Hi, we need our first sidewalk delivery robots on real pavements, with real customers. A courier loads the robot at the station, it drives to offices and homes, and each customer opens their own locker with a pickup code. We'll build about 20 a year for trials and will surely change things after the first weeks, so don't tie us to anything slow or dear to alter. It's a middle-priced product: cost matters, but a working robot matters more.

It needs six lockers in three sizes, two of each, for boxes of 150 x 115, 150 x 145 and 150 x 190 mm, all 300 mm long. That's 5 kg a locker, 30 kg in all. Lockers stay locked if the power dies, but our staff must still get the parcels out, and push the robot out of the way. People will lean on an open door, so allow 100 N at its edge.

It shares the pavement with pedestrians. Keep it within 1,200 mm long, 650 wide and 950 high, aerials and open doors included, and under 65 kg empty so that a few of us can lift it into a van. It has to turn round on a 1.5 m pavement, do 6 km/h and 20 km on a charge, climb a 10 degree ramp fully loaded and stay parked on it. We'll route it over dropped kerbs, so 35 mm clear under the belly will do, even loaded and on a bump. It works in rain (IP54). If it touches someone with its front or back it must stop before the hard body reaches them, and anyone must be able to stop it by hand.

The designer's answer:

**What the pavement asks of it**

I aim at 50 kg empty, but my own sum is higher: chassis 37 kg, four arms and wheels 18 kg, lids 2 kg, so 57 kg. With 30 kg of parcels I size everything for 87 kg, or 213 N a wheel on average.

A 10 degree ramp pulls back with 87 x 9.81 x sin 10° = 148 N. Rolling drag adds about 13 N. On 180 mm tyres that is 3.6 N m a wheel.

**Turning round in 1.5 m**

Steered front wheels at 30 degrees on a 530 mm wheelbase would need a circle of about 2.7 m. Four driven wheels that turn the robot by the speed difference of its sides need about 1.17 m, and no steering gear.

The price is torque. With a half track of 218 and a half wheelbase of 265, each wheel needs 0.77 x friction x 213 N x 0.09 m. That is 11 N m at a friction of 0.75 and 14.8 at 1.0, three to four times what the ramp asks. Turning sizes the motor.

**Lockers above the wheels, lids on top**

The arches' crowns lie 195 above the ground, so a locker floor at 260 can use the full width. A 250 mm wheel would push its arch through that floor, and 35 mm of clearance doesn't need one. Battery and drives go low, between the front and rear wheels.

Side doors would swing out into the pavement and make people stoop. Lids hinged at the roof's outer edges open to 100 degrees and stay within the 582 mm body. The mouths are 171 x 130, 171 x 160 and 171 x 210, with over 330 of depth.

Top lids face the rain. So each opening has a raised rim with a sponge seal, and the deck round the rims is a gutter, drained at its four corners through hoses. Each locker has its own drain too.

**Lids that open themselves and stay locked**

A bought 12 V slam latch holds a striker under each lid, inside the seal, where neither rain nor a blade reaches. It is locked without power. A torsion spring lifts the lid once the claw lets go, so no lid needs a motor. Two cords behind the locked service hatch pull the latches by hand.

A 100 N push at the tip of an open lid, about 240 above the deck, makes 24 N m. Shared by two hinge blocks, with 21 mm from toe to screws, that is 290 N on each M4 screw. The stop lies only 8 mm from the pin, so each ear carries 1.4 kN, and a push at a corner can put nearly all 2.8 kN on one. On the lid's 2 mm sheet alone that would be 240 MPa in bearing, above its yield of about 193. So a 2 mm plate is spot-welded inside each ear, and the 4 mm see 120 MPa. Their load sits 3 mm from the hinge block and bends the 6 mm pin to 2.8 kN x 3 mm / 21 mm³ = 400 MPa, too much for a plain pin, so the pins are of hardened stainless steel.

**A geared motor inside each wheel**

A bought stator and magnet ring that fit a 128 mm hub give 3.2 N m. Driven directly, that falls short even of the ramp. A planetary stage of 120:28 gives 3.2 x 4.29 x 0.95 = 13 N m rated and 26 at peak. The motor's 860 rpm becomes 200 at the wheel, and 6 km/h needs 177.

A spring-applied brake of 2.5 N m acts on the rotor, ahead of the gears. Four of them hold 4 x 2.5 x 4.29 / 0.09 = 476 N, 3.2 times the loaded ramp. A spring-return key releases them from a back-up supply, so a dead robot can be pushed.

The hub runs on a 6202 and a 6203 round a fixed hollow axle of 42CrMo4, which also carries the leads. At three times the static load, 640 N at 77 mm from the arm, the 17 mm axle with its 8 mm bore sees about 107 MPa. The solid tyre can't go flat, and is changed with the wheel in place.

**Just enough springing**

Each axle is pinched in a milled 6061 arm, which swings on a 10 mm pin against a rubber pad under the frame's rail. The pad sits at 92 of the arm's 200 mm, so 180 N/mm becomes 180 x (92/200)² = 38 N/mm at the tyre. The lockers lie toward the tail, so a full payload adds about 51 N to each front wheel and 96 N to each rear one. That sinks the tail 2.5 mm, of the 7 before the arm meets the rail. Longer travel would need taller arches and cost belly clearance on a bump, and dropped kerbs don't ask for it.

**Contact with people**

Rubber safety edges run across nose and tail, each backed by a plate on two frame posts, because the thin skin behind them would give way. Either edge, or the stop button at the tail, opens the battery contactor and drops the drives' enable, which closes the brakes.

An edge alone can't stop 87 kg from 6 km/h within its own thickness. Lidar and ultrasonic sensors must first slow the robot to 0.08 m/s. From there it travels 4 mm in 50 ms of reaction and 0.6 mm in braking. After switching, each edge has 14 mm left. A thin front edge would keep the nose smooth, but would leave only 4.9 mm: down the ramp the loaded robot runs 6.1 mm until its brakes close and 3.6 after, 9.7 in all. So the front edge is 30 mm deep like the rear one, and is ordered to bend to 230 mm, as the nose's tightest curve is about 235. The ultrasonic sensors below it sit 155 above the ground, where it leaves them over 40 degrees of free view upward. The 50 ms must be measured, as 66 would use up all 14 mm. The rear edge and its plate must go on round both corners, the edge there as moulded switching pieces, because a strip that deep won't bend to a 17 mm radius. Such pieces have to be found, joined to the strip without a dead spot, and backed by a plate that follows the corner. If the lidar or an ultrasonic sensor reports a fault or falls silent, the controller stops the robot just as a pressed edge does.

**Pieces for twenty a year**

Injection moulds for a metre-long skin can't pay at 20 a year, and would freeze its shape. Shell and skirt are vacuum-formed, ASA above and ABS below, from 5 mm sheet that thins to about 2.2. That asks for draft (2 and 1 degrees), round edges and openings routed afterwards. Such skins are limp, so 18 clips hold shell and skirt together at the belt seal, and no skin carries parcels.

The load goes into a welded frame of 25 x 25 x 1.5 square steel tube, sawn and drilled. Locker tub, deck, lids, floor and panels are laser-cut 5052 sheet, folded where needed, 1.2 to 3 mm thick, which needs no tools of its own. Hubs, bells and axles are turned and milled. Rims, lamp housings, clips and feet are printed in PA12, since their shapes would each need a mould.

Lidar and stereo camera stand on a folded mast from frame to deck, so that flexing of the shell doesn't move them.

**Power and wiring**

Electronics, sensors and drive average 150 W. Over 3.3 hours that is 495 Wh. With cells of 2 Ah the 36 V pack would hold 500, and nothing over for cold and age. So its 70 cells hold 3.5 Ah each: 70 x 3.6 x 3.5 = 882 Wh, which leaves 564 with a fifth lost to cold and a fifth to age. It is charged in place, in a little over six hours at 4 A. Battery, drivers, latches, screen, sensors, safety edges and stop button are bought; only the controller and lock boards are our own.

Power runs mainly along the left rail and signals along the right. Each motor has one plug, slimmer than its axle. The hull has no cooling vents: floor and skin give off the heat, and a fan stirs the air inside.

**Building and reaching it**

The frame is welded first, then takes arms, floor, skirt and wheels. Electronics, lockers and mast follow. The shell goes on as one unit, with six M6 screws, one plug at the tail and one for each head lamp, and the battery comes last, from below. To change the battery the robot is jacked up and eight screws come out.

**Check against the brief**

- Twenty a year, easy to alter: met; no injection mould or die, only forming tools for the skins, the pane and the lenses.
- Lockers: met for all three box sizes, with 15 mm or more to spare in each mouth; 30 kg rests on three frame tubes. Even all of it on one, at the tub's sides, makes 147 N x 115 mm / 1,042 mm³ = 16 MPa, of 235.
- Pickup codes: not shown yet. The touch screen and a latch for each locker are drawn, but the software that matches code to locker has still to be written and tried.
- Locked without power, opened by staff, pushed when dead: met, though staff must first undo the hatch's eight screws and two locks. The back-up supply's 15 Wh hold four brakes of 7 W open for about half an hour.
- Hand on an open door: to be tested. The ears stay under yield even at a corner, with 120 MPa of 193, but the 3 mm deck has to take 12 N m under each hinge block, or nearly 24 under one. I must work out its stress there before release.
- Size: met, 1,103 long of 1,200 and about 618 wide of 650 over the safety edges, 825 of 950 to the aerial's tip; about 620 wide once the rear edge goes round its corners.
- Mass: 57 kg by my sum, under 65; to be weighed.
- Turning: met, 1.17 m, or 1.18 with the rear edge round its corners. On the grippiest concrete it takes more than rated torque, so only briefly.
- Speed, ramp and parking: met, 200 rpm where 177 are needed, 13 N m for 3.6, and 476 N for 148.
- Range: to be tested. The pack holds 882 Wh, and 564 when cold and aged, for the 495 that 20 km should take.
- Belly: met, 46 mm standing and 39 with the arms on their stops, for the 35 asked.
- IP54: to be tested with dust and spray.
- Stopping on contact: missed at the tail's corners, elsewhere to be tested. Down the ramp, where the loaded robot gains speed until its brakes close, it uses 9.7 of either edge's 14 mm, and it depends on the sensors having slowed the robot. The tail's corners reach about 30 mm past the ends of the rear edge, so a leg that meets only a corner isn't felt.
- Stop by hand: missed from the front, as the only button is at the tail. The nose needs one too, sunk like the tail's so that the edge still touches first. Its well needs a stiffer seat than the thin, curved skin there, and its lead has to part when the shell comes off.
- Cost: not costed. The wheels are the risk, because our own parts set the gears' mesh.

I have yet to draw two changes, the rear edge's corners with their plate and the nose's button. They and the sum for the deck's stress hold up the release of the model below.

design.py (build123d, millimetres) builds the pieces and their assembly, and ends with product, the parts list, where each made piece names the folder of its shop programs. Its other words: bodies: what moves as one, the first standing still; joins: how the copies of a body hold; joints: a tree, each at 0 in the pose drawn; stops: copies that meet at the end of a range; couples: gears, screws, belts and cables; rolls: how it runs on the floor; springs: their two ends; cables: drawn only; order: each copy with the way it comes from, and how far; show: about six seconds of the product at work; along: threaded on before the wire is fixed; bends: pressed aside as the other moves; carries: the load of its use; yearly: how many are made in a year; spec: the ratings, loads, sizes and flows of such a product; drives: what moves each axis; tools: tool points with their payload. Part 1 of 5:

FILE: design.py
"""Six-locker pavement delivery robot. z is up, the nose points to -y, the robot's left flank is +x."""
import math
from functools import cache
from itertools import accumulate, zip_longest

from build123d import *


MIN = (Align.CENTER, Align.CENTER, Align.MIN)
MAX = (Align.CENTER, Align.CENTER, Align.MAX)
SIDES = (1, -1)  # left, right
BOND = 0.15  # glue line
GASKET_T, GASKET_SET = 6, 4  # sponge gaskets, as cut and as screwed down on the spacers in their holes
SPACER, SPACER_GRIP = {4: (4.3, 7), 5: (5.3, 8)}, 0.3  # bore and outside; a gasket's holes are this much smaller, and hold them
CLEAR = {3: 3.4, 4: 4.5, 5: 5.5, 6: 6.6, 8: 9}  # clearance holes
PITCH = {3: 0.5, 4: 0.7, 5: 0.8, 6: 1, 8: 1.25}
RIVET_NUT = {4: (6, 9, 4.7, 8.7, 4.5), 5: (7, 10, 5.6, 9.8, 5.5)}  # hole, head, neck, length once set, thread
CLINCH = {4: (5.4, 7.9), 5: (6.4, 8.7)}  # self-clinching nuts: hole, body
INSERT = {4: (5, 6), 6: (7, 12)}  # heat-set inserts: hole, length
WASHER, WASHER_T = (6.4, 12), 1.6
PANEL_NUT, SOCKET_NUT, LOCK_NUT, ANTENNA_NUT = (22, 27, 4), (16, 19, 2.5), (19, 22, 3), (6, 10, 5.2)  # thread, flats, height

# Shell
NOSE_Y, TAIL_Y, HALF_WIDTH, ROOF_Z = -525, 535, 291, 600
BELT_Z, BELT_TAIL_Z, BELT_RISE_Y = 215, 352, (-360, 505)  # the belt line is level round nose and tail, with one arc between
NOSE_SWEEP = (20, 45, 138)  # the nose leans back by these, times the first three powers of the height
SHOULDER_Y = (-215, -85)  # where the nose runs into the flank, at the belt and at the roof
NOSE_PLAN = ((0.47, 0.85, 0.21, 0.55), (0.45, 0.86, 0.07, 0.85))  # fullness of the nose in plan, at the belt and at the roof
NOSE_POINTS, LOFT_ROWS = 14, 9
SHELL_DRAFT, ROOF_EDGE_R, TAIL_CORNER_R = 2, 12, 22
FORMED_SHEET, SHELL_WALL, SKIRT_WALL = 5, 2.2, 2.2  # the sheet, and what forming leaves of it
PANE_AT, PANE_LEAN, PANE_T, PANE_LAP = (0, -430, 460), 34, 3, 10
PANE = ((212, 170), (203, -70), (139, -137), (32, 60))  # top corner, foot corner, middles of both arcs, corner radii
WINDOW = ((212, 112), (203, -85), (115, -113), (45, 29))  # the same outline, seen from ahead
LENS_AT, LENS_TURN, LENS_T, LENS_LAP = (205, -445, 275), 45, 2.5, 7
LENS_TIP, LENS_HEEL, LENS_WING, LENS_BROW, LENS_R = (-108, -39), (36, -39), (104, 44), (-25, 27), (7, 50, 7)
BEAD = 4  # the black sealant round pane and lenses
LAMP_AT, LAMP_REACH, HOUSING_DEPTH, HOUSING_WALL = (28, 3), 32, 44, 3
TAIL_LAMP_AT = (232, 420)
ANTENNA_AT, ANTENNA_HOLE, ANTENNA_HEIGHT = (-228, 495), 6.5, 225
FOOT_X, FOOT_WIDTH, FOOT_BOND_Z, SHELL_SCREW_X = (253, 273), 36, (332, 382), 260
GUTTER_SEAL, GUTTER_SEAL_R, GUTTER_SQUEEZE, ROOF_BOW = 10, 18, 3, (15, 2)  # a square sponge strip; an equal angle's leg and wall

# Skirt
SKIRT_DRAFT, SKIRT_EDGE_R, SKIRT_INSET, SKIRT_LAP, SKIRT_TAPER = 1, 16, 6, 10, 7  # the inset leaves room for a shell as thick as its sheet
SKIRT_TUCK = (22, 35)  # under the nose, under the tail
SKIRT_CORNER_R = 17  # at the belt, where the tail's corners follow the inside of the shell's
ARCH_R, ARCH_RISE, ARCH_Z, ARCH_EDGE_R = 137, 143, 52, 7  # the crown is 6 clear of the stretched tyre, 182 across, when its arm meets the rail
WELL_X, WELL_DRAFT, WELL_R, AXLE_HOLE, PLUG_HOLE, KEY_HOLE, HOSE, HOSE_HOLE, LEAD_HOLE = 150, 2, 14, 42, 16, 18, 10, 14, 4
BELLY_WINDOW, BELLY_R = ((84, -437, 452), (114, -79, 149), (222, -45, 115)), 10  # half width and ends of the arms of a cross
BUMPER, BUMPER_RUN, BUMPER_LEAD = (30, 25), 0.84, 0.83
REAR_BUMPER, REAR_BUMPER_HALF, REAR_BUMPER_LEAD_X = (30, 25), 255, -248  # 23 proud of the shell, and 17 of the tail lamps
BELT_SEAL, BELT_CLIP_PITCH, BELT_CLIP_Y, BELT_CLIPS = (5, 8), 105, -200, (7, 4)  # clips on each flank, and across the tail
BELT_CLIP, BELT_CLIP_Z, BELT_CLIP_LEAD, BELT_CLIP_PLAY = (20, 3), (-7, 1, 15, 40), 4, 0.3  # width and wall; tip, knee, root and top, from the belt line
SONAR_Z, SONAR_HOLE, SONAR_DEPTH, SONAR_NOSE, SONAR_TAIL_X = (155, 172), 20, 22, (0.16, 0.48), (70, 205)  # SONAR_Z: at the nose, where the safety edge overhangs them, and at the tail

# Tail panels
CONSOLE, CONSOLE_Z, HATCH, HATCH_Z = (380, 140), 490, (300, 96), 256  # the openings
CORNER_HOLE, CORNER_IN = 25, 11  # the saw cuts of the console's opening run out in these
PANEL_T, PANEL_R, PANEL_GAP, PANEL_SCREW_IN, SURROUND_T, SURROUND_LAP, SURROUND_LEDGE = 3, 12, 1, 9, 6, 12, 18
CONSOLE_LAP, CONSOLE_LEDGE, CONSOLE_EDGE, CONSOLE_BAYS, HATCH_BAYS = 18, 4, 0.4, (4, 2), (3, 1)  # bays: spaces between screws, across and up
SCREEN_WINDOW, SCREEN_HOLES, SOCKET_HOLE = (155, 87), (170, 102), 16.2  # 7 inch display; M16 panel socket
BUTTON_HOLE, BUTTON_NOTCH, STOP_DEPTH, KEY_SWITCH_DEPTH = 22.3, (3.2, 12.95), 22, 45  # 22 mm panel devices, IEC 60947-5-1
STOP_AT, RELEASE_AT, KEY_AT, SPEAKER_AT, SPEAKER_HOLES, SOCKET_AT, BREATHER_AT = (-139, 0), (160, 36), (118, 36), (139, -26), 42, (-60, 0), (60, 0)
STOP_WELL, STOP_WELL_DEPTH, STOP_WELL_FLANGE = (72, 60), 25, (88, 2)  # across its mouth and its floor
CAM_LOCK, CAM_LOCK_HEAD, CAM_LOCK_PLUG, CAM, CAM_LOCK_AT = (19, 16, 16), (23, 2.5), 13, (35, 16, 2, 3), (118, -8)  # thread, flats and length; the cam's reach, width, thickness and offset
VENT_SLOT, VENT_PITCH = (44, 5), 12

# Frame
TUBE, TUBE_WALL, TUBE_R, VENT_HOLE = 25, 1.5, 3, 4
RAIL_X, RAIL_Y, RAIL_Z = 110, (-455, 459), 120  # heights are those of undersides
CROSS_Y, CROSS_Z, BEARER_Y, BEARER_Z, BEARER_LENGTH = (-420, -80, 150, 435), 60, (-175, 55, 355), 235, 548
RIVET_NUT_HEAD, STANDOFF_HOLE, HEAD_HOLE = 1, 4.2, 11
FLUSH_NUT_HEAD = 8  # the tub lies on the bearers, so its M5 rivet nuts have small countersunk heads of 90 degrees
FLOOR_T, FLOOR_ARMS, FLOOR_SCREW_X, JACK_PAD = 3, ((104, -458, 472), (138, -435, 450), (244, -76, 146)), 67, (11, 28, 4)  # the floor laps the belly's window all round
SKIRT_SCREWS = [(s * x, y) for s in SIDES for x, y in ((45, -447), (116, -370), (116, -140), (230, -62), (230, 132), (116, 215), (116, 395), (45, 461))]
TUB_SCREW_X, MAST_SCREW_X = 170, 35
NOSE_BACKER_T, NOSE_BACKER_RUN, NOSE_BACKER_WIDTH, TAIL_BACKER_T, TAIL_BACKER = 3, 0.8, (42, 20), 2, (480, 34, 20)  # widths at the posts and at the tips; length, width and flange
BACKER_PLAY, BACKER_SETTING, TUBE_INSERT = 0.2, 2, (15, 2.5)  # the insert's plug and flange

# Wheels. Their own z is the axle, pointing outward from the middle of the tyre; their y is up.
AXLE_Y, AXLE_Z, WHEEL_X = (-230, 300), 90, 218
TYRE_D, TYRE_WIDTH, TYRE_R = 180, 49, 9
CAP_D, CAP_EDGE, CAP_CROWN, CAP_WALL = 150, 5, 15, 2

# Hub motors
RIM_Z, TYRE_STRETCH, TYRE_RING_BORE, LIP_T, PRY_NOTCH = 24, 2, 118, 3, (10, 6)  # the tyre is stretched on the drum, and squeezed between its shoulder and a screwed ring
DRUM_D, DRUM_BORE, DRUM_STEP, COVER_Z, END_WALL_Z, BOSS_D, BOSS_Z = 144, 128, 112, -38, 22, 52, 38
KNURL_DEPTH, KNURL_END_Z = 0.3, -16  # straight knurl DIN 82 RAA 1.2 on the drum, which drives the tyre when it is wet
RING_SEAT, RING_TIGHT, RING_LEAD = 127, 0.1, 2  # the ring gear's seat is narrower than the drum, so that the gear passes the O-ring's bore freely
CLIP_GROOVE, CLIP_T, CLIP_ARC = (50.4, 28, 31), 1.2, 22
BEARING, OUTER_BEARING, ROTOR_BEARING = (17, 40, 12, 24.4), (15, 35, 11, 21.4), (20, 32, 7, 23.8)  # 6203, 6202 and 6804, sealed, C3: bore, outside, width, inner ring
TIGHT, SLIDING, RELIEF = 0.02, 0.01, 7  # the outer rings turn, and are pressed into N7 seats; the inner rings stand still, and slide on g6 journals
END_FLOAT, SHIM, GLUE_PLAY = 0.1, (15, 21, 0.5), 0.06  # DIN 988 shims behind the 6202 are picked for each wheel to leave this float at most
COVER_T, SPIGOT, SPIGOT_BORE, O_RING, O_GROOVE, SEAL = 4, 8, 118, (124, 2), (124.8, 2.6), (17, 30, 7)
COVER_BOSS, STUB, COVER_PCD, COVER_SCREWS, COVER_THREAD = (50, -54), (38, -59), 136, 6, 10  # diameter and z
STACK, STACK_Z, STATOR_D, STATOR_BORE, STATOR_SLOTS, COIL, MAGNETS, MAGNET_T, AIR_GAP, ROTOR_D = 14, -21, 106, 76, 18, (9, 7, 5), 20, 2, 0.5, 119
STATOR_HUB, STATOR_HUB_D, STATOR_WEB, STATOR_SHOULDER, LEAD_WINDOW, KEYWAY_DEPTH = (-36, -20), 34, (-30, -26), 79, (8, 30), 2.8  # window: width, and reach from the axis
ENCODER_DISC, ENCODER_PILOT, ENCODER_GAP, READER, READER_R = (42, 62, 2), 1, 0.3, (8, 12, 7.5), 27  # the gap stays within 0.15 to 0.45 with float and bearing widths
BELL_D, BELL_STEP, BELL_WALL, NECK, NECK_FLATS, NECK_END, BELL_LIP, ROTOR_BEARING_Z = 123, 115, (-5.5, -2.5), 38, 35, 3.5, 29.5, -12
BRAKE_D, BRAKE_BORE, BRAKE_STACK, BRAKE_PCD, BRAKE_THREAD = 71, 40, (13, 3.5, 2.5), 60, 6  # coil with armature, disc, friction flange
SUN_TEETH, RING_TEETH, PLANETS, GEAR_Z, SUN_FLANGE, SUN_FLANGE_Z, SUN_PCD, SUN_SCREWS = 28, 120, 4, (6, 14), 54, (1.5, 5.5), 46, 4  # module 1
CARRIER_Z, CARRIER_T, CARRIER_HUB, CARRIER_ARM, CARRIER_FLATS, CARRIER_PLAY, CARRIER_RELIEF, PLANET_PIN = 15, 6, 36, 16, 16, 0.03, 4, 8
AXLE_FLATS = CARRIER_FLATS - 0.06  # 0.09 free in the planet carrier, which its round bore centres
AXLE_END, AXLE_BORE, AXLE_SEAT, STATOR_SEAT, AXLE_COLLAR, CIRCLIP = -126, 8, 22, 22.03, (26, 4), (19, 1.2, 1.3)  # DIN 471 for 20: groove, ring, width of the groove
KEY, KEY_Z, KEY_DEPTH, LEAD_SLOT, LEAD_SLOT_Z, NOTCH_D, MOTOR_PLUG = (6, 14), -28, 3.5, (7, 16), -29, 10, (14, 28, 10)  # DIN 6885 key
MOTOR_TORQUE, GEAR_EFFICIENCY = 3.2, 0.95  # N m, rated; twice that at its peak

# Swing arms. Each axle is pinched in an arm that swings about the robot's length, on a rubber pad under the rail:
# 7 up and 7 down at the tyre; 39 N/mm, so 2.5 under the empty robot and 5 with its load.
PIVOT_X, DROOP_X, SWING, PIVOT_PIN, PIVOT_HOLE, DROOP_HOLE, PIVOT_PLAY = 18, 45, 2, (10, 114, 15, 3), 10.1, 12.5, 0.25  # pin, and its head
ARM_X, ARM_HALF, ARM_Z, ARM_WINDOW, ARM_R = (5, 141), 28, (95, 116.4), 22, 8.5
LUG_X, LUG_Y, LUG_Z, SLIT, PINCH_AT, PINCH_THREAD_Z = 88, (-14, 23), 76, 2, ((102, 11), (124, 14.5)), 97  # the first screw lies in the axle's notch
KEY_HOLE_IN = 1  # the pinch screws' holes in the belly lie this far inboard, between the screws' lines with the wheel standing and hanging
PAD, PAD_T, PAD_SET, PAD_Y, PAD_STEP, BUSH, PIVOT_CLIP = (24, 28), 15, 14, -13, (36, 32), (10, 12, 12, 18, 1), (8, 16, 1)  # bush: bore, outside, length, flange; DIN 6799 clip

# Lockers. A locker's own origin lies on the roof's centre line, abreast of the middle of its lid.
LOCKERS_Y, LOCKER_PITCH, LID_GAP, LID_EDGE_X, OPENING_R = -142, (154, 184, 234), 4, 240, 3
LID_T, LID_DEPTH, LID_OPEN, HINGE_IN = 2, 18, 100, 9
PIN, SHORT_PIN, PIN_PROUD, PIN_SEAT, PIN_HOLE = (6, 80), (6, 24), 1.5, 5.98, 6.4  # hardened stainless pins, tight in the blocks and 0.3 free in the painted ears
TONGUE, TONGUE_WINDOW, TONGUE_BAR, TONGUE_FOOT = (14, 48), (8, 10), 5, 30
LATCH, LATCH_X, LATCH_SCREWS, LATCH_SETTING, LATCH_SLOT, CLAW_Z, CLAW_TURN = (49, 18, 40), 24, 34, 1, (22, 12), -58, 30  # latch and striker lie inside the lid's seal
RIM_X, RIM_WALL, RIM_IN, SHELF_X, RIM_SCREWS, RIM_BOSS, SEAL_T, SEAL_SQUEEZE = (6, 214), 5, 5, 38, ((14, -45), (14, 45), (217, 0)), (9, 14), 5, 1.4
KNUCKLE, KNUCKLE_R, KNUCKLE_IN, KNUCKLE_NOTCH, KNUCKLE_SCREWS, KNUCKLE_THREAD, SPRING_BAY = 16, 6, 5, 3.25, (219, 8), 11, (57.5, 4)
EAR_PLATE = (45, 4.5)  # length, and how far it stays under the lid's top, clear of the bend
SPRING_WIRES, SPRING_R, SPRING_TURNS, SPRING_PITCH, SPRING_LEG, SPRING_RISE, SPRING_FREE = (1.9, 2, 2.1), 4.5, 24, 2.2, 14, 8, 135  # 420, 515 and 625 N mm when shut, 1.5 x the lid's weight or more
DECK_Z, DECK_T, DECK_HALF, DECK_Y, DECK_SCREW_X = 578, 3, 251, (-170, 461), 233  # DECK_Z: its top
DRAIN_X, DRAIN_Y, DRAIN_HOLE, DRAIN_OUT_Y, GUTTER_CORNER = 175, (-156, 445), 10, 462, 14
LOCKER_DRAIN_X, LOCKER_DRAIN_Y, SEAM, FOOT_RIVET_X, FLANGE_RELIEF = 205, (-62, 132, 405), 5, (50, 170), 3
TUB_T, TUB_HALF, TUB_FLANGE, TUB_Y, TUB_TAB = 1.2, 225, 20, (-160, 452), (200, -187)
WALL_FLANGE, WALL_RIVET_Y, WALL_RIVET_Z, RIVET_HOLE, CRATE_SLOT, CRATE_Z = 20, 12, (300, 420, 540), 3.3, 1.5, 390
SPINE, SPINE_TAB, SPINE_RIVET_X, OVERRUN = (72, 58), 50, 14, 8

# Mast and sensors
LIDAR_Y, LIDAR_D, LIDAR_STACK, LIDAR_HOLE = -256, 103, (19, 38, 15), 110  # base, window, cap
LIDAR_SEAT, LIDAR_DOWELS, DOWEL, DOWEL_SEAT, LIDAR_SCREW, LIDAR_THREAD = (104, 8), 88.9, (4, 16), 3.97, 6.35, 7.1  # 16-line puck: one 1/4-20 screw between two dowels
MAST_T, MAST_WIDTH, MAST_FRONT_Y, MAST_KNEE_Z, MAST_END_Y, MAST_DECK_Y = 3, 110, -316, 276, -146, -154
MAST_WINDOW, MAST_WINDOW_AT = (56, 70), (185, 268)  # along the web from its top
BRACKET_T, BRACKET_WIDTH, BRACKET_TAB, BRACKET_SCREWS, CAMERA_Z, CAMERA_Y, CAMERA_HOLES = 2, 100, 45, 60, 500, -352, 70
IMU_Y, IMU_HOLES, GNSS_AT = -192, 32, (38, -188)

# Electrics
BATTERY, BATTERY_Y, STRAP_T, STRAP_WIDTH, STRAP_SCREW_X, STRAP_HALF, BATTERY_PAD = (150, 195, 78), 35, 2, 60, 89, 97, (3, 1)
BATTERY_LIP, BATTERY_PLATE, BATTERY_PLATE_T, BATTERY_SCREW_X, BATTERY_SCREW_Y = (20, 24), (218, 218), 3, 90, (43, 94)
DRIVER, DRIVER_AT, DRIVER_HOLES = (97, 150, 31), (191, 35), (40, 130)
CONVERTER, CONVERTER_AT, FUSE_BOX, FUSE_BOX_AT, CONTACTOR, CONTACTOR_AT = (74, 74, 32), (45, -135), (80, 60, 35), (45, 205), (50, 55), (-58, 205)
PRECHARGE, PRECHARGE_AT, RELEASE_UNIT, RELEASE_UNIT_AT = (56, 28, 25), (-14, 205), (110, 50, 30), (0, 390)
UNIT_HOLES, FAN_Y, FAN_HOLES, FAN_SIZE, FAN_FLANGE, FAN_SPACER = 36, -345, 71.5, (80, 80, 25), 4, (4.3, 7, 12)
TRAY, TRAY_Y, TRAY_T, TRAY_MOUNT_Y, BUFFER, STUD = (280, 240), -320, 2, (-425, -215), (15, 15), 10
COMPUTER, COMPUTER_AT, MODEM, MODEM_AT = (110, 110, 50), (62, -352), (80, 56, 24), (55, -235)
CONTROLLER, CONTROLLER_AT, LOCK_BOARD, LOCK_BOARD_AT = (124, 90), (-72, -362), (124, 64), (-72, -266)
BOARD_T, BOARD_HOLE_IN, BOARD_R, STANDOFF = 1.6, 5, 3, 8
PLUG_PITCH = {"PH": 2, "XH": 2.5, "VH": 3.96}  # JST series
CONTROLLER_PLUGS = {"right lamp": (-42, -37), "left lamp": (-26, -37), "front bumper": (-10, -37), "front sonars": (10, -37), "fan": (30, -37), "supply": (-44, 37), "drivers": (-28, 37), "lock board": (-13, 37), "tail": (4, 37), "coil": (23, 37), "rear bumper": (42, 37), "rear sonars": (54, 14), "computer": (54, -12)}
LOCK_PLUGS = {**{f"latch {k + 1}": (-42.5 + 17 * k, 24) for k in range(6)}, "supply": (-42, -24), "bus": (-11, -24)}
CLIP, CLIP_Z, LOOM_PLUG = (28, 44), 187, (120, 22, 20)
BATTERY_PLUG_Y, CONVERTER_ROWS, FUSE_ROWS, CONTACTOR_STUDS, COMPUTER_ROWS = 83, 28, 18, 12, 46  # terminals, from the middle of their unit
BEND_RATIO, LANE_PITCH, DESCENT_X, MOTOR_LEAD_Z = 3.1, 6.5, 87, 129

slope = lambda degrees: math.tan(math.radians(degrees))
FLOOR_Z = CROSS_Z - RIVET_NUT_HEAD - FLOOR_T
SKIRT_Z = FLOOR_Z - SKIRT_WALL
CROSS_LENGTH = 2 * RAIL_X + TUBE
PIVOT_Z, PIVOT_TUBE_Y = RAIL_Z - TUBE / 2, ARM_HALF + BUSH[4] + PIVOT_PLAY + TUBE / 2
DROOP_Z = PIVOT_Z + (DROOP_X - PIVOT_X) * slope(SWING) + (PIVOT_PIN[0] - DROOP_HOLE) / 2
BATTERY_Z, FAN_Z = FLOOR_Z - GASKET_SET, FLOOR_Z + FLOOR_T + FAN_SPACER[2]
TUB_Z = BEARER_Z + TUBE
TUB_TOP = DECK_Z - DECK_T
SPINE_Z = TUB_TOP - SPINE[1]
WALL_Y = list(accumulate(LOCKER_PITCH, initial=LOCKERS_Y))
LOCKER_Y = [y + pitch / 2 for y, pitch in zip(WALL_Y, LOCKER_PITCH)]
LID_LENGTH = [pitch - LID_GAP for pitch in LOCKER_PITCH]
HINGE_X, HINGE_Z = LID_EDGE_X - HINGE_IN, -HINGE_IN
RIM_FOOT, RIM_TOP = DECK_Z - ROOF_Z, SEAL_SQUEEZE - SEAL_T - LID_T
MAST_FOOT_Y = BEARER_Y[0] - TUBE / 2 - RIVET_NUT_HEAD - MAST_T
LIDAR_Z = TUB_TOP + LIDAR_SEAT[1]
TRAY_Z = RAIL_Z + TUBE + RIVET_NUT_HEAD + BUFFER[1]
BOARD_Z = TRAY_Z + TRAY_T + STANDOFF
STRAP_HEIGHT = BATTERY[2] + BATTERY_PAD[0] - BATTERY_PAD[1]
BUMPER_Z, REAR_BUMPER_Z = BELT_Z - 1 - BUMPER[1] / 2, BELT_TAIL_Z - 1 - REAR_BUMPER[1] / 2
NOSE_BACKER_Z, TAIL_BACKER_Z, DECK_LIP_Z = BUMPER_Z - NOSE_BACKER_T / 2, REAR_BUMPER_Z + TAIL_BACKER_T / 2, ROOF_Z - SHELL_WALL - GUTTER_SEAL + GUTTER_SQUEEZE
ENDS = [(0, RAIL_Y[0] - TUBE / 2), (0, RAIL_Y[1] + TUBE / 2)]
NOSE_POSTS, TAIL_POSTS = ([(s * RAIL_X, y) for s in SIDES] for _, y in ENDS)
BELT_R = ((BELT_RISE_Y[1] - BELT_RISE_Y[0]) ** 2 / (BELT_TAIL_Z - BELT_Z) + BELT_TAIL_Z - BELT_Z) / 2
SKIRT_BOW = (slope(SHELL_DRAFT) + slope(SKIRT_DRAFT)) / BELT_R  # the curvature in plan of the skirt's flanks, which keeps them 3.4 from the shell all along the rising belt line
PANE_PLANE = Plane(PANE_AT, x_dir=(1, 0, 0), z_dir=(0, -1, slope(PANE_LEAN)))
WINDOW_PLANE = Plane(PANE_AT, x_dir=(1, 0, 0), z_dir=(0, -1, 0))
LENS_PLANES = [Plane((s * LENS_AT[0], *LENS_AT[1:]), x_dir=(1, s * slope(LENS_TURN), 0), z_dir=(s * slope(LENS_TURN), -1, -2 * slope(SHELL_DRAFT))) for s in SIDES]
WEB_PLANE = Plane((0, MAST_FRONT_Y, TUB_TOP), x_dir=(-1, 0, 0), z_dir=(0, MAST_KNEE_Z - TUB_TOP, MAST_FRONT_Y - MAST_FOOT_Y))  # the mast's front; y runs down it
BRACKET_AT = (TUB_TOP - CAMERA_Z) / -WEB_PLANE.y_dir.Z


# ---------------------------------------------------------------- the skin

def bezier(points, u):
    n = len(points) - 1
    return sum((Vector(p) * (math.comb(n, i) * u**i * (1 - u) ** (n - i)) for i, p in enumerate(points)), Vector())


def nose_curve(z, half, front, shoulder, plan):
    """Control points of half the nose in plan, from the centre line to the flank."""
    flat, corner_x, corner_y, run_in = plan
    depth = shoulder - front
    return [(0, front, z), (flat * half, front, z), (corner_x * half, front + corner_y * depth, z), (half, front + run_in * depth, z), (half, shoulder, z)]


def shell_row(z):
    """The shell at height z: its nose curve, and the half width, y and corner radius of its tail."""
    t, lean = (z - BELT_Z) / (ROOF_Z - BELT_Z), (z - BELT_Z) * slope(SHELL_DRAFT)
    front = NOSE_Y + sum(k * t ** (i + 1) for i, k in enumerate(NOSE_SWEEP))
    mix = lambda low, high: low + (high - low) * t * t
    return nose_curve(z, HALF_WIDTH - lean, front, mix(*SHOULDER_Y), [mix(*pair) for pair in zip(*NOSE_PLAN)]), HALF_WIDTH - lean, TAIL_Y - lean, TAIL_CORNER_R


def skirt_row(z):
    inset, tuck = SKIRT_INSET + (BELT_Z - z) * slope(SKIRT_DRAFT), max((BELT_Z - z) / (BELT_Z - SKIRT_Z), 0) ** 3
    nose = nose_curve(z, HALF_WIDTH - inset, NOSE_Y + inset + SKIRT_TUCK[0] * tuck, SHOULDER_Y[0], NOSE_PLAN[0])
    corner = TAIL_CORNER_R + (SKIRT_CORNER_R - TAIL_CORNER_R) * (z - SKIRT_Z) / (BELT_TAIL_Z - SKIRT_Z)
    return nose, HALF_WIDTH - inset - SKIRT_TAPER, TAIL_Y - inset - SKIRT_TAPER - SKIRT_TUCK[1] * tuck, corner


def nose_point(row, z, u, inset=0):
    """A point of the nose at height z, inset under the skin, and the skin's normal there. u: 0 on the centre line, 1 at the flank."""
    curve = row(z)[0]
    p, along = bezier(curve, u), bezier(curve, u + 1e-4) - bezier(curve, u - 1e-4)
    out = Vector(along.Y, -along.X).normalized()
    lean = (bezier(row(z + 1)[0], u) - p).dot(out)
    return p - out * inset * math.hypot(1, lean), (out - Vector(0, 0, lean)).normalized()


def section(row, z, inset, bow=0):
    """The outline at height z: nose, flanks, tail corners and tail. bow: the flanks' curvature."""
    curve, half, tail, corner = row(z)
    r = corner - inset
    side = [nose_point(row, z, k / NOSE_POINTS, inset)[0] for k in range(NOSE_POINTS + 1)]
    centre = Vector(half - inset - r, tail - inset * math.hypot(1, row(z + 1)[2] - tail) - r, z)
    reach = side[-1] - centre
    start = math.atan2(reach.Y, reach.X) + math.acos((r - bow * (r**2 + reach.length**2) / 2) / (reach.length * (1 - bow * r)))
    a, b, c = (centre + Vector(math.cos(t), math.sin(t)) * r for t in (start, math.pi / 4, math.pi / 2))
    flip, chord = lambda p: Vector(-p.X, p.Y, p.Z), a - side[-1]
    middle = side[-1] + chord / 2 + Vector(chord.Y, -chord.X) * bow * chord.length / 4
    flank = lambda p, q, s: Edge.make_bezier(p, q, s) if bow else Edge.make_line(p, s)
    points, way = [flip(p) for p in side[:0:-1]] + side, (middle - side[-1]).normalized() * 4 * (curve[4][1] - curve[3][1]) / NOSE_POINTS
    nose = Edge.make_spline(points, [-flip(way), way], parameters=list(range(len(points))), scale=False)
    return Wire([nose, flank(side[-1], middle, a), Edge.make_three_point_arc(a, b, c), Edge.make_line(c, flip(c)), Edge.make_three_point_arc(flip(c), flip(b), flip(a)), flank(flip(a), flip(middle), points[0])])


def lofted(row, low, high, inset, bow=0):
    return Solid.make_loft([section(row, low + (high - low) * k / (LOFT_ROWS - 1), inset, bow) for k in range(LOFT_ROWS)])


@cache
def shell_body(inset=0):
    """All that lies deeper than inset under the shell's skin; it runs on below the belt."""
    with BuildPart() as body:
        add(lofted(shell_row, BELT_Z - 10 - inset, ROOF_Z - inset, inset))
        fillet(body.faces().sort_by(Axis.Z)[-1].edges(), ROOF_EDGE_R - inset)
    return body.part


@cache
def wheel_well(grown=0):
    with BuildPart() as well:
        with BuildSketch(Plane.YZ.offset(WELL_X - 20)):
            with Locations((0, ARCH_Z)):
                Ellipse(ARCH_RISE + grown, ARCH_R + grown, rotation=-90)
        extrude(amount=HALF_WIDTH)
        split(bisect_by=Plane((WELL_X - grown, 0, ARCH_Z), z_dir=(1, 0, -slope(WELL_DRAFT))))
        fillet(well.faces().sort_by(Axis.X)[0].edges(), WELL_R + grown)
    return well.part


def skirt_loft(inset):
    return lofted(skirt_row, SKIRT_Z + inset, BELT_TAIL_Z + 2 * SKIRT_LAP + inset, inset, SKIRT_BOW)


@cache
def skirt_body(inset=0):
    """All that lies deeper than inset under the skirt's skin, wheel wells included; it runs on above the belt."""
    with BuildPart() as body:
        add(skirt_loft(inset))
        fillet(body.faces().sort_by(Axis.Z)[0].edges(), SKIRT_EDGE_R - inset)
        with Locations(*[Location((0, y, 0), (0, 0, turn)) for y in AXLE_Y for turn in (0, 180)]):
            add(wheel_well(inset), mode=Mode.SUBTRACT)
        fillet([e for e in body.edges() if (e @ 0.5).Z < BELT_Z and is_crease(body.part, e)], ARCH_EDGE_R - inset)
    return body.part


def is_crease(part, edge):
    normals = [f.normal_at(edge @ 0.5) for f in part.faces() if any(edge.is_same(e) for e in f.edges())]
    return len(normals) == 2 and normals[0].dot(normals[1]) < 0.9


def under_belt(rise=0):
    """In side view, all that lies under the belt line."""
    with BuildSketch(Plane.YZ) as side:
        with BuildLine():
            low, high = (BELT_RISE_Y[0], BELT_Z + rise), (BELT_RISE_Y[1], BELT_TAIL_Z + rise)
            Polyline(high, (TAIL_Y + 20, high[1]), (TAIL_Y + 20, 0), (NOSE_Y - 20, 0), (NOSE_Y - 20, low[1]), low)
            TangentArc(low, high, tangent=(1, 0))
        make_face()
    return side.sketch


def belt_z(y):
    return BELT_Z + BELT_R - math.sqrt(BELT_R**2 - (y - BELT_RISE_Y[0]) ** 2)


def pane_outline(sizes, grown=0):
    (top_x, top_y), (foot_x, foot_y), middle, r = sizes
    with BuildSketch() as outline:
        with BuildLine():
            ThreePointArc((top_x, top_y), (0, middle[0]), (-top_x, top_y))
            Line((-top_x, top_y), (-foot_x, foot_y))
            ThreePointArc((-foot_x, foot_y), (0, middle[1]), (foot_x, foot_y))
            Line((foot_x, foot_y), (top_x, top_y))
        make_face()
        fillet(outline.vertices().group_by(Axis.Y)[-1], r[0])
        fillet(outline.vertices().group_by(Axis.Y)[0], r[1])
        if grown:
            offset(amount=grown)
    return outline.sketch


def lens_outline(side, grown=0):
    with BuildSketch() as outline:
        with BuildLine():
            Polyline(LENS_TIP, LENS_HEEL, LENS_WING)
            ThreePointArc(LENS_WING, LENS_BROW, LENS_TIP)
        make_face()
        for corner, r in zip((LENS_TIP, LENS_HEEL, LENS_WING), LENS_R):
            fillet(outline.vertices().sort_by_distance(corner)[0], r)
        if grown:
            offset(amount=grown)
        if side < 0:
            mirror(about=Plane.YZ, mode=Mode.REPLACE)
    return outline.sketch


def prism(plane, outline, depth):
    return Solid.extrude(plane * outline.face(), plane.z_dir * 2 * depth).moved(Location(plane.z_dir * -depth))


def tail_plane(row, x, z):
    """On the tail's skin: z points out of it, y up, x to the right of someone who stands behind."""
    return Plane((x, row(z)[2], z), x_dir=(-1, 0, 0), z_dir=(0, 1, row(z - 0.5)[2] - row(z + 0.5)[2]))


def nose_plane(u, side, z=SONAR_Z[0]):
    p, out = nose_point(skirt_row, z, u)
    return Plane((side * p.X, p.Y, p.Z), z_dir=(side * out.X, out.Y, out.Z))


def plug_plane(side, y):
    """Where the skirt lies under a shell screw: in the roof of a wheel well, or in its floor."""
    off = y - min(AXLE_Y, key=lambda axle: abs(axle - y))
    rise = ARCH_RISE * math.sqrt(max(1 - (off / ARCH_R) ** 2, 0))
    return Plane((side * SHELL_SCREW_X, y, ARCH_Z + rise if rise else SKIRT_Z), x_dir=(1, 0, 0), z_dir=(0, -off / ARCH_R**2, -rise / ARCH_RISE**2) if rise else (0, 0, -1))


CONSOLE_PLANE, HATCH_PLANE = tail_plane(shell_row, 0, CONSOLE_Z), tail_plane(skirt_row, 0, HATCH_Z)
OPENING_PLANE = Plane(CONSOLE_PLANE.origin, x_dir=(-1, 0, 0), z_dir=(0, 1, 0))
CONSOLE_CORNERS = [(sx * (CONSOLE[0] / 2 - CORNER_IN), sy * (CONSOLE[1] / 2 - CORNER_IN)) for sx in SIDES for sy in SIDES]
TAIL_LAMP_PLANES = [tail_plane(shell_row, s * TAIL_LAMP_AT[0], TAIL_LAMP_AT[1]) for s in SIDES]
SONAR_PLANES = [nose_plane(u, s) for s in SIDES for u in SONAR_NOSE] + [tail_plane(skirt_row, s * x, SONAR_Z[1]) for s in SIDES for x in SONAR_TAIL_X]
PLUG_PLANES = [plug_plane(s, y) for y in BEARER_Y for s in SIDES]
GROMMET_PLANES = [Plane((s * (WELL_X + (AXLE_Z - ARCH_Z) * slope(WELL_DRAFT)), y, AXLE_Z), z_dir=(s, 0, -slope(WELL_DRAFT))) for y in AXLE_Y for s in SIDES]
LEAD_PLANES = [nose_plane(BUMPER_LEAD, -1, BUMPER_Z), tail_plane(skirt_row, REAR_BUMPER_LEAD_X, REAR_BUMPER_Z)]
HOSE_PLANES = [Plane((s * x, y, z), z_dir=(0, 0, -1)) for x, y, z in ((DRAIN_X, AXLE_Y[0], ARCH_Z + ARCH_RISE), (DRAIN_X, DRAIN_OUT_Y, SKIRT_Z), (LOCKER_DRAIN_X, DRAIN_OUT_Y, SKIRT_Z)) for s in SIDES]  # into the front wheel wells, and out of the belly
LOCKER_DRAINS = [(s * LOCKER_DRAIN_X, y) for y in LOCKER_DRAIN_Y for s in SIDES]  # the first four run straight down through the floor
BELLY_HOLES = {CLEAR[5]: SKIRT_SCREWS, HOSE_HOLE: LOCKER_DRAINS[:4], KEY_HOLE: [(s * (u - KEY_HOLE_IN), y + s * v) for y in AXLE_Y for s in SIDES for u, v in PINCH_AT]}  # the axles' screws go in through the largest
SKIRT_HOLES = ((SONAR_PLANES, SONAR_HOLE), (PLUG_PLANES, PLUG_HOLE), (GROMMET_PLANES, AXLE_HOLE), (LEAD_PLANES, LEAD_HOLE), (HOSE_PLANES, HOSE_HOLE))


# ---------------------------------------------------------------- small helpers

def grid(a, b):
    return [(i * a / 2, j * b / 2) for i in SIDES for j in SIDES]


def pair(a):
    return [(s * a / 2, 0) for s in SIDES]


def moved(points, x, y):
    return [(x + u, y + v) for u, v in points]


def border(size, bays):
    """Points evenly spaced round a rectangle, with so many spaces along each side."""
    return [(size[0] * (i / bays[0] - 0.5), size[1] * (j / bays[1] - 0.5)) for i in range(bays[0] + 1) for j in range(bays[1] + 1) if i in (0, bays[0]) or j in (0, bays[1])]


def wider(size, margin):
    return [v + 2 * margin for v in size]


def circles(points, d):
    with BuildSketch() as sketch:
        with Locations(*points):
            Circle(d / 2)
    return sketch.sketch


def rounded(size, r, at=(0, 0)):
    with BuildSketch() as sketch:
        with Locations(at):
            RectangleRounded(*size[:2], r)
    return sketch.sketch


def cross(arms, r):
    with BuildSketch() as sketch:
        for half, start, end in arms:
            with Locations((0, (start + end) / 2)):
                Rectangle(2 * half, end - start)
        fillet(sketch.vertices(), r)
    return sketch.sketch


def half_section(*points):
    """The section of a turned piece, from (diameter, z) pairs."""
    with BuildSketch(Plane.XZ) as sketch:
        Polygon(*[(d / 2, z) for d, z in points], align=None)
    return sketch.sketch


def ring(bore, d, low, high):
    return half_section((bore, low), (d, low), (d, high), (bore, high))


def strip(points, t):
    """The section of bent sheet, inside radius t. The points lie on one face, with the metal to their left."""
    points = [Vector(p) for p in points]
    ways = [(b - a).normalized() for a, b in zip(points, points[1:])]
    left = [Vector(-w.Y, w.X) for w in ways]
    other = [p + (a + b) * (t / (1 + a.dot(b))) for p, a, b in zip(points, left[:1] + left, left + left[-1:])]
    with BuildSketch() as sketch:
        Polygon(*points, *other[::-1], align=None)
        for p, q, a, b in zip(points[1:], other[1:], ways, ways[1:]):
            for corner, r in zip((p, q) if a.cross(b).Z > 0 else (q, p), (2 * t, t)):
                fillet(sketch.vertices().sort_by_distance(corner)[0], r)
    return sketch.sketch


def across(y):
    """The plane at y in which a sketch's x and y are the robot's x and z; it faces the nose."""
    return Plane.XZ.offset(-y)


# ---------------------------------------------------------------- shell and skirt

def roof_opening():
    return rounded((2 * LID_EDGE_X + LID_GAP + 2, WALL_Y[-1] - WALL_Y[0] + 2), OPENING_R + 1, (0, (WALL_Y[0] + WALL_Y[-1]) / 2))


def console_window():
    return rounded(CONSOLE, CORNER_IN) + circles(CONSOLE_CORNERS, CORNER_HOLE)


@cache
def make_shell():
    with BuildPart() as shell:
        add(shell_body())
        extrude(under_belt(), HALF_WIDTH + 10, both=True, mode=Mode.SUBTRACT)
        add(shell_body(SHELL_WALL), mode=Mode.SUBTRACT)
        roof = Plane.XY.offset(ROOF_Z)
        windows = [prism(WINDOW_PLANE, pane_outline(WINDOW), 160), *(prism(plane, lens_outline(s), 50) for plane, s in zip(LENS_PLANES, SIDES))]
        windows += [prism(roof, outline, 8) for outline in (roof_opening(), circles([(0, LIDAR_Y)], LIDAR_HOLE), circles([ANTENNA_AT], ANTENNA_HOLE))]
        windows += [prism(OPENING_PLANE, console_window(), 12), *(prism(plane, circles([(0, 0)], BUTTON_HOLE), 8) for plane in TAIL_LAMP_PLANES)]
        add(windows, mode=Mode.SUBTRACT)
    return shell.part


@cache
def make_skirt():
    with BuildPart() as skirt:
        add(skirt_body())
        extrude(under_belt(SKIRT_LAP), HALF_WIDTH + 10, both=True, mode=Mode.INTERSECT)
        add(skirt_body(SKIRT_WALL), mode=Mode.SUBTRACT)
        belly = Plane.XY.offset(SKIRT_Z)
        windows = [prism(belly, cross(BELLY_WINDOW, BELLY_R), 6), prism(HATCH_PLANE, rounded(HATCH, PANEL_R), 8)]
        windows += [prism(belly, circles([at], d), 6) for d, points in BELLY_HOLES.items() for at in points]
        windows += [prism(plane, circles([(0, 0)], d), 6) for planes, d in SKIRT_HOLES for plane in planes]
        add(windows, mode=Mode.SUBTRACT)
    return skirt.part


def glazing(plane, outline, thickness):
    """A formed pane that is bonded behind a window of the shell, in the coordinates of its plane."""
    with BuildPart() as pane:
        add(prism(Plane.XY, outline, 90))
        add(plane.to_local_coords(shell_body(SHELL_WALL + BOND)), mode=Mode.INTERSECT)
        add(plane.to_local_coords(shell_body(SHELL_WALL + BOND + thickness)), mode=Mode.SUBTRACT)
    return pane.part


def make_pane():
    return glazing(PANE_PLANE, pane_outline(PANE, PANE_LAP), PANE_T)


@cache
def make_left_lens():
    return glazing(LENS_PLANES[0], lens_outline(1, LENS_LAP), LENS_T)


def make_right_lens():
    return mirror(make_left_lens(), Plane.YZ)


def bead(plane, outline, depth):
    """The sealant that fills the step between a window's edge and its glazing."""
    with BuildPart() as part:
        add(prism(plane, outline(0) - outline(-BEAD), depth))
        add(shell_body(), mode=Mode.INTERSECT)
        add(shell_body(SHELL_WALL + BOND), mode=Mode.SUBTRACT)
    return part.part


def make_pane_bead():
    return bead(WINDOW_PLANE, lambda grown: pane_outline(WINDOW, grown), 160)


@cache
def make_left_lens_bead():
    return bead(LENS_PLANES[0], lambda grown: lens_outline(1, grown), 50)


def make_right_lens_bead():
    return mirror(make_left_lens_bead(), Plane.YZ)


def make_belt_seal():
    """Stuck to the skirt, in the middle of the lap; the shell squeezes it by a third."""
    margin = (SKIRT_LAP - BELT_SEAL[1]) / 2
    with BuildPart() as seal:  # a hollow strip, drawn solid in its free size
        extrude(under_belt(SKIRT_LAP - margin) - under_belt(margin), HALF_WIDTH + 10, both=True)
        add(skirt_loft(-BELT_SEAL[0]), mode=Mode.INTERSECT)
        add(skirt_body(), mode=Mode.SUBTRACT)
    return seal.part


def make_belt_clip():
    """Bonded inside the shell. As that is lowered, the finger runs behind the skirt's edge and holds it to the seal, however the two limp formings stray."""
    (width, wall), (tip, knee, root, top), skin = BELT_CLIP, BELT_CLIP_Z, shell_row(BELT_TAIL_Z)[2]
    pad = lambda z: shell_row(BELT_TAIL_Z + z)[2] - SHELL_WALL - BOND - skin
    finger = lambda z: skirt_row(BELT_TAIL_Z + z)[2] - SKIRT_WALL - BELT_CLIP_PLAY - skin
    with BuildPart() as clip:
        with BuildSketch(Plane.XZ):
            toe = finger(knee) - BELT_CLIP_LEAD
            Polygon((pad(root), root), (pad(top), top), (pad(top) - wall, top), (finger(root) - wall, root + wall), (finger(knee) - wall, knee), (toe - wall, tip), (toe, tip), (finger(knee), knee), (finger(root), root), align=None)
        extrude(amount=width / 2, both=True)
    return clip.part


def make_gutter_seal():
    """Stuck under the roof, round its opening. It lands on the deck's lip and corners, so that water under the roof's edge drips into the gutter, and a full gutter spills outside."""
    lip, at = (2 * DECK_HALF - DECK_T, DECK_Y[1] - DECK_Y[0] - DECK_T), (0, sum(DECK_Y) / 2)
    outside, inside = (rounded(wider(lip, s * GUTTER_SEAL / 2), GUTTER_SEAL_R + s * GUTTER_SEAL / 2, at) for s in SIDES)
    with BuildPart() as seal:
        extrude(outside - inside, -GUTTER_SEAL)
    return seal.part


def make_roof_bow():
    """Bonded with elastic adhesive under an end of the roof's opening: it holds the roof down on the gutter's seal, and is its drip edge."""
    leg, wall = ROOF_BOW
    with BuildPart() as bow:
        with BuildSketch(Plane.YZ):
            Rectangle(leg, wall, align=Align.MIN)
            Rectangle(wall, leg, align=Align.MIN)
        extrude(amount=LID_EDGE_X, both=True)
    return bow.part


def safety_edge(path, size):
    """A rubber switching strip along a level path, which runs with the skirt on its left."""
    with BuildPart() as edge:
        with BuildSketch(Plane(path @ 0, x_dir=(path % 0).cross(Vector(0, 0, 1)) - Vector(0, 0, slope(SKIRT_DRAFT)), z_dir=path % 0)) as profile:
            Rectangle(*size, align=(Align.MIN, Align.CENTER))
            fillet(profile.vertices().group_by(Axis.X)[-1], size[1] / 2 - 0.5)
        sweep(path=path)
    return edge.part


def make_bumper():
    nose = section(skirt_row, BUMPER_Z, 0).edges().filter_by(GeomType.BSPLINE)[0]
    return safety_edge(nose.trim((1 - BUMPER_RUN) / 2, (1 + BUMPER_RUN) / 2), BUMPER)


def make_rear_bumper():
    return safety_edge(Edge.make_line(*[(s * REAR_BUMPER_HALF, skirt_row(REAR_BUMPER_Z)[2], REAR_BUMPER_Z) for s in SIDES]), REAR_BUMPER)


def backer_slots(posts):
    """In these a backer is pushed out against the skirt, before its screws are drawn."""
    with BuildSketch() as slots:
        with Locations(*posts):
            SlotCenterToCenter(2 * BACKER_SETTING, CLEAR[6], rotation=90)
    return slots.sketch


def make_nose_backer():
    """It lies edge-on behind the skirt, and leads the push on the front safety edge into the frame."""
    (wide, narrow), step = NOSE_BACKER_WIDTH, NOSE_BACKER_RUN / 8

    def at(k, inset=0):
        p = nose_point(skirt_row, BUMPER_Z, abs(k) * step, SKIRT_WALL + BACKER_PLAY + inset)[0]
        return (math.copysign(p.X, k), p.Y)

    with BuildPart() as backer:
        with BuildSketch() as outline:
            with BuildLine():
                for s in SIDES:
                    way = (s, 0)
                    for k in range(8):
                        way = TangentArc(at(s * k), at(s * (k + 1)), tangent=way) % 1
                    Line(at(s * 8), at(s * 8, narrow))
                    middle = TangentArc(at(0, wide), at(s * 3, wide), tangent=(s, 0))
                    TangentArc(middle @ 1, at(s * 8, narrow), tangent=middle % 1)
            make_face()
            fillet(outline.vertices().sort_by(Axis.Y)[-4:], 4)
            add(backer_slots(NOSE_POSTS), mode=Mode.SUBTRACT)
        extrude(amount=NOSE_BACKER_T)
    return backer.part


def make_tail_backer():
    """Its flange lies behind the skirt, and leads the push on the rear safety edge into the frame."""
    (length, width, flange), top = TAIL_BACKER, TAIL_BACKER_Z + TAIL_BACKER_T
    wall = lambda z: skirt_row(z)[2] - SKIRT_WALL - BACKER_PLAY
    with BuildPart() as backer:
        extrude(Plane.YZ * strip([(wall(top - flange), top - flange), (wall(top), top), (wall(top) - width, top)], TAIL_BACKER_T), length / 2, both=True)
        with BuildSketch(Plane.XY.offset(TAIL_BACKER_Z)):
            with Locations(*moved(TAIL_POSTS, 0, -TUBE / 2)):
                RectangleRounded(2 * TUBE, 2 * TUBE, 8, align=(Align.CENTER, Align.MIN))
            add(backer_slots(TAIL_POSTS), mode=Mode.SUBTRACT)
        extrude(amount=TAIL_BACKER_T)
    return backer.part


@cache
def make_left_lamp_housing():
    with BuildPart() as housing:
        extrude(Plane.XY.offset(-HOUSING_DEPTH) * lens_outline(1, LENS_LAP), 2 * HOUSING_DEPTH)
        add(LENS_PLANES[0].to_local_coords(shell_body(SHELL_WALL + LENS_T + 2 * BOND)), mode=Mode.INTERSECT)
        extrude(Plane.XY.offset(HOUSING_WALL - HOUSING_DEPTH) * lens_outline(1, LENS_LAP - HOUSING_WALL), 2 * HOUSING_DEPTH, mode=Mode.SUBTRACT)
        with BuildSketch(Plane.XY.offset(HOUSING_WALL - HOUSING_DEPTH)), Locations(LAMP_AT):
            Circle(PANEL_NUT[1] / 2 + 4.5)
            RegularPolygon(PANEL_NUT[1] / 2 + 0.2, 6, major_radius=False, mode=Mode.SUBTRACT)  # holds the nut, so that the lamp screws in from behind
        extrude(amount=PANEL_NUT[2])
        extrude(circles([LAMP_AT], BUTTON_HOLE), -HOUSING_DEPTH, mode=Mode.SUBTRACT)
    return housing.part


def make_right_lamp_housing():
    return mirror(make_left_lamp_housing(), Plane.YZ)

def make_shell_foot():
    """Bonded inside the flank; it stands on the end of a bearer."""
    (inner, outer), (low, high), base = FOOT_X, FOOT_BOND_Z, BEARER_Z + TUBE
    flank = lambda z: shell_row(z)[1] - SHELL_WALL - BOND
    with BuildPart() as foot:
        with BuildSketch(Plane.XZ):
            Polygon((inner, base), (outer, base), (outer, low - 4), (flank(low), low), (flank(high), high), (flank(high) - 4, high), (inner, low - 4), align=None)
        extrude(amount=FOOT_WIDTH / 2, both=True)
        with Locations((inner, 0, base + 20)):
            Box(2 * (outer - inner - 4), FOOT_WIDTH - 8, high - base, align=MIN, mode=Mode.SUBTRACT)
        with Locations((SHELL_SCREW_X, 0, base)):
            Cylinder(INSERT[6][0] / 2, INSERT[6][1] + 2, align=MIN, mode=Mode.SUBTRACT)
    return foot.part


CONSOLE_PLATE, CONSOLE_MOUTH, HATCH_PLATE, HATCH_MOUTH = wider(CONSOLE, CONSOLE_LAP), wider(CONSOLE, -CONSOLE_LEDGE), wider(HATCH, -PANEL_GAP), wider(HATCH, -SURROUND_LEDGE)
CONSOLE_SCREWS, HATCH_SCREWS = border(wider(CONSOLE_PLATE, -PANEL_SCREW_IN), CONSOLE_BAYS), border(wider(HATCH, -PANEL_SCREW_IN), HATCH_BAYS)
CAM_LOCKS_AT = [(s * CAM_LOCK_AT[0], CAM_LOCK_AT[1]) for s in SIDES]


def surround(size, mouth, screws):
    """Bonded behind an opening in the tail; it carries the panel."""
    with BuildPart() as frame:
        with BuildSketch():
            RectangleRounded(*size, PANEL_R)
            RectangleRounded(*mouth, PANEL_R / 2, mode=Mode.SUBTRACT)
            add(circles(screws, INSERT[4][0]), mode=Mode.SUBTRACT)
        extrude(amount=SURROUND_T)
    return frame.part


def make_console_surround():
    return surround(CONSOLE_PLATE, CONSOLE_MOUTH, CONSOLE_SCREWS)


def make_hatch_surround():
    return surround(wider(HATCH, SURROUND_LAP), HATCH_MOUTH, HATCH_SCREWS)


def gasket(size, window, screws, d):
    """Soft EPDM sponge, ASTM D1056 2A0: squeezed by a third at about 20 kPa."""
    with BuildPart() as part:
        extrude(rounded(size, PANEL_R) - window - circles(screws, SPACER[d][1] - SPACER_GRIP), GASKET_T)
    return part.part


def make_console_gasket():
    return gasket(CONSOLE_PLATE, rounded(CONSOLE_MOUTH, PANEL_R / 2), CONSOLE_SCREWS, 4)


def make_hatch_gasket():
    return gasket(HATCH_PLATE, rounded(HATCH_MOUTH, PANEL_R / 2), HATCH_SCREWS, 4)


def open_rims(face):
    """The edges of a face of the console that no screw, switch or well covers: its outline, the screen's window and the speaker's slots."""
    return [face.outer_wire(), *(wire for wire in face.inner_wires() if len(wire.edges().filter_by(GeomType.LINE)) in (2, 4))]


def make_console():
    """Screwed on from inside, it lies 12 deep in the tail, which shelters its key switches."""
    with BuildPart() as panel:
        with BuildSketch():
            RectangleRounded(*CONSOLE_PLATE, PANEL_R)
            RectangleRounded(*SCREEN_WINDOW, 2, mode=Mode.SUBTRACT)
            add([circles(CONSOLE_SCREWS, CLEAR[4]), circles([RELEASE_AT, KEY_AT], BUTTON_HOLE), circles([STOP_AT], STOP_WELL[0] + 2 * (PANEL_T + BOND))], mode=Mode.SUBTRACT)
            with Locations(RELEASE_AT, KEY_AT):
                Rectangle(*BUTTON_NOTCH, align=(Align.CENTER, Align.MIN), mode=Mode.SUBTRACT)  # keeps a switch from turning with its key
            add(circles(grid(*SCREEN_HOLES) + moved(grid(SPEAKER_HOLES, SPEAKER_HOLES), *SPEAKER_AT), CLEAR[3]), mode=Mode.SUBTRACT)
            with Locations(SPEAKER_AT), GridLocations(0, 7, 1, 5):
                SlotOverall(30, 3, mode=Mode.SUBTRACT)
        extrude(amount=PANEL_T)
        chamfer([edge for face in panel.faces().filter_by(Axis.Z) for rim in open_rims(face) for edge in rim.edges()], CONSOLE_EDGE)
    return panel.part


def make_stop_well():
    """It sinks the mushroom to within 2 of the tail's skin, 27 behind the safety edge's face, and still 14 proud of the console for a palm."""
    (mouth, floor), depth, (flange, t) = STOP_WELL, STOP_WELL_DEPTH, STOP_WELL_FLANGE
    with BuildPart() as well:
        revolve(half_section(
            (BUTTON_HOLE, -depth), (floor, -depth), (mouth, t), (flange - 2, t), (flange, t - 1), (flange, 0), (mouth + 2 * PANEL_T, 0), (mouth + 2 * PANEL_T, -PANEL_T),
            (floor + 2 * PANEL_T, -depth - PANEL_T), (BUTTON_HOLE, -depth - PANEL_T),
        ))
    return well.part


def make_service_hatch():
    """Behind it lie the shell's plug and the cords that open the lockers without power. Its screws squeeze the gasket; with them out, two cam locks still hold it."""
    with BuildPart() as panel:
        with BuildSketch():
            RectangleRounded(*HATCH_PLATE, PANEL_R)
            add([circles(HATCH_SCREWS, CLEAR[4]), circles([SOCKET_AT, BREATHER_AT], SOCKET_HOLE)], mode=Mode.SUBTRACT)
            with Locations(*CAM_LOCKS_AT):
                add(flatted(*wider(CAM_LOCK[:2], 0.1)), mode=Mode.SUBTRACT)
        extrude(amount=PANEL_T)
    return panel.part


# ---------------------------------------------------------------- frame

TUBES = {  # length, and holes as (place from the middle, face, diameter, countersink if any); a tube lies along its own x
    "Rail": (RAIL_Y[1] - RAIL_Y[0], [(y - sum(RAIL_Y) / 2, (0, 0, 1), RIVET_NUT[4][0]) for y in TRAY_MOUNT_Y] + [(0, (0, 0, -1), VENT_HOLE)]),
    "Bumper bar": (CROSS_LENGTH, []),
    "Cross member": (CROSS_LENGTH, [(s * FLOOR_SCREW_X, (0, 0, -1), RIVET_NUT[5][0]) for s in SIDES]),
    "Pivot tube": (CROSS_LENGTH, [(s * x, (0, face, 0), PIVOT_HOLE) for s in SIDES for x in (PIVOT_X, DROOP_X) for face in SIDES]),
    "Post": (RAIL_Z - CROSS_Z - TUBE, [(0, (0, 1, 0), VENT_HOLE)]),
    "Upright": (BEARER_Z - RAIL_Z - TUBE, [(0, (0, 1, 0), VENT_HOLE)]),
    "Nose post": (NOSE_BACKER_Z - TUBE_INSERT[1] - RAIL_Z - TUBE, []),
    "Tail post": (TAIL_BACKER_Z - TUBE_INSERT[1] - RAIL_Z - TUBE, []),
    "Bearer": (BEARER_LENGTH, [(s * x, *hole) for s in SIDES for x, *hole in ((TUB_SCREW_X, (0, 0, 1), RIVET_NUT[5][0], FLUSH_NUT_HEAD), (SHELL_SCREW_X, (0, 0, 1), CLEAR[6]), (SHELL_SCREW_X, (0, 0, -1), HEAD_HOLE), (MAST_SCREW_X, (0, -1, 0), RIVET_NUT[5][0]))]),
}


def tube(name):
    length, holes = TUBES[name]
    with BuildPart() as part:
        with BuildSketch(Plane.YZ):
            RectangleRounded(TUBE, TUBE, TUBE_R)
            RectangleRounded(TUBE - 2 * TUBE_WALL, TUBE - 2 * TUBE_WALL, TUBE_R - TUBE_WALL, mode=Mode.SUBTRACT)
        extrude(amount=length / 2, both=True)
        for x, face, d, *countersink in holes:
            with Locations(Plane((x, 0, 0), z_dir=face).offset(TUBE / 2)):
                if countersink:
                    CounterSinkHole(d / 2, countersink[0] / 2, TUBE / 2, counter_sink_angle=90)
                else:
                    Cylinder(d / 2, TUBE / 2, align=MAX, mode=Mode.SUBTRACT)
    return part.part


def make_rail():
    return tube("Rail")


def make_bumper_bar():
    return tube("Bumper bar")


def make_cross_member():
    return tube("Cross member")


def make_pivot_tube():
    return tube("Pivot tube")


def make_post():
    return tube("Post")


def make_upright():
    return tube("Upright")


def make_nose_post():
    return tube("Nose post")


def make_tail_post():
    return tube("Tail post")


def make_bearer():
    return tube("Bearer")


def make_tube_insert():
    plug, flange = TUBE_INSERT
    with BuildPart() as insert:  # without its ribs
        extrude(rounded((TUBE, TUBE), TUBE_R), -flange)
        extrude(rounded(wider((TUBE, TUBE), -TUBE_WALL), TUBE_R - TUBE_WALL), -flange - plug)
        Hole(3)  # M6
    return insert.part


def drilled_plate(size, r, t, holes, d):
    with BuildPart() as plate:
        with BuildSketch():
            RectangleRounded(*size, r)
            add(circles(holes, d), mode=Mode.SUBTRACT)
        extrude(amount=t)
    return plate.part


def make_clamp_pad():
    """The wheel's spring: natural rubber of 55 Shore A, 180 N/mm."""
    with BuildPart() as pad:
        extrude(rounded(PAD, 5), PAD_T)
    return pad.part
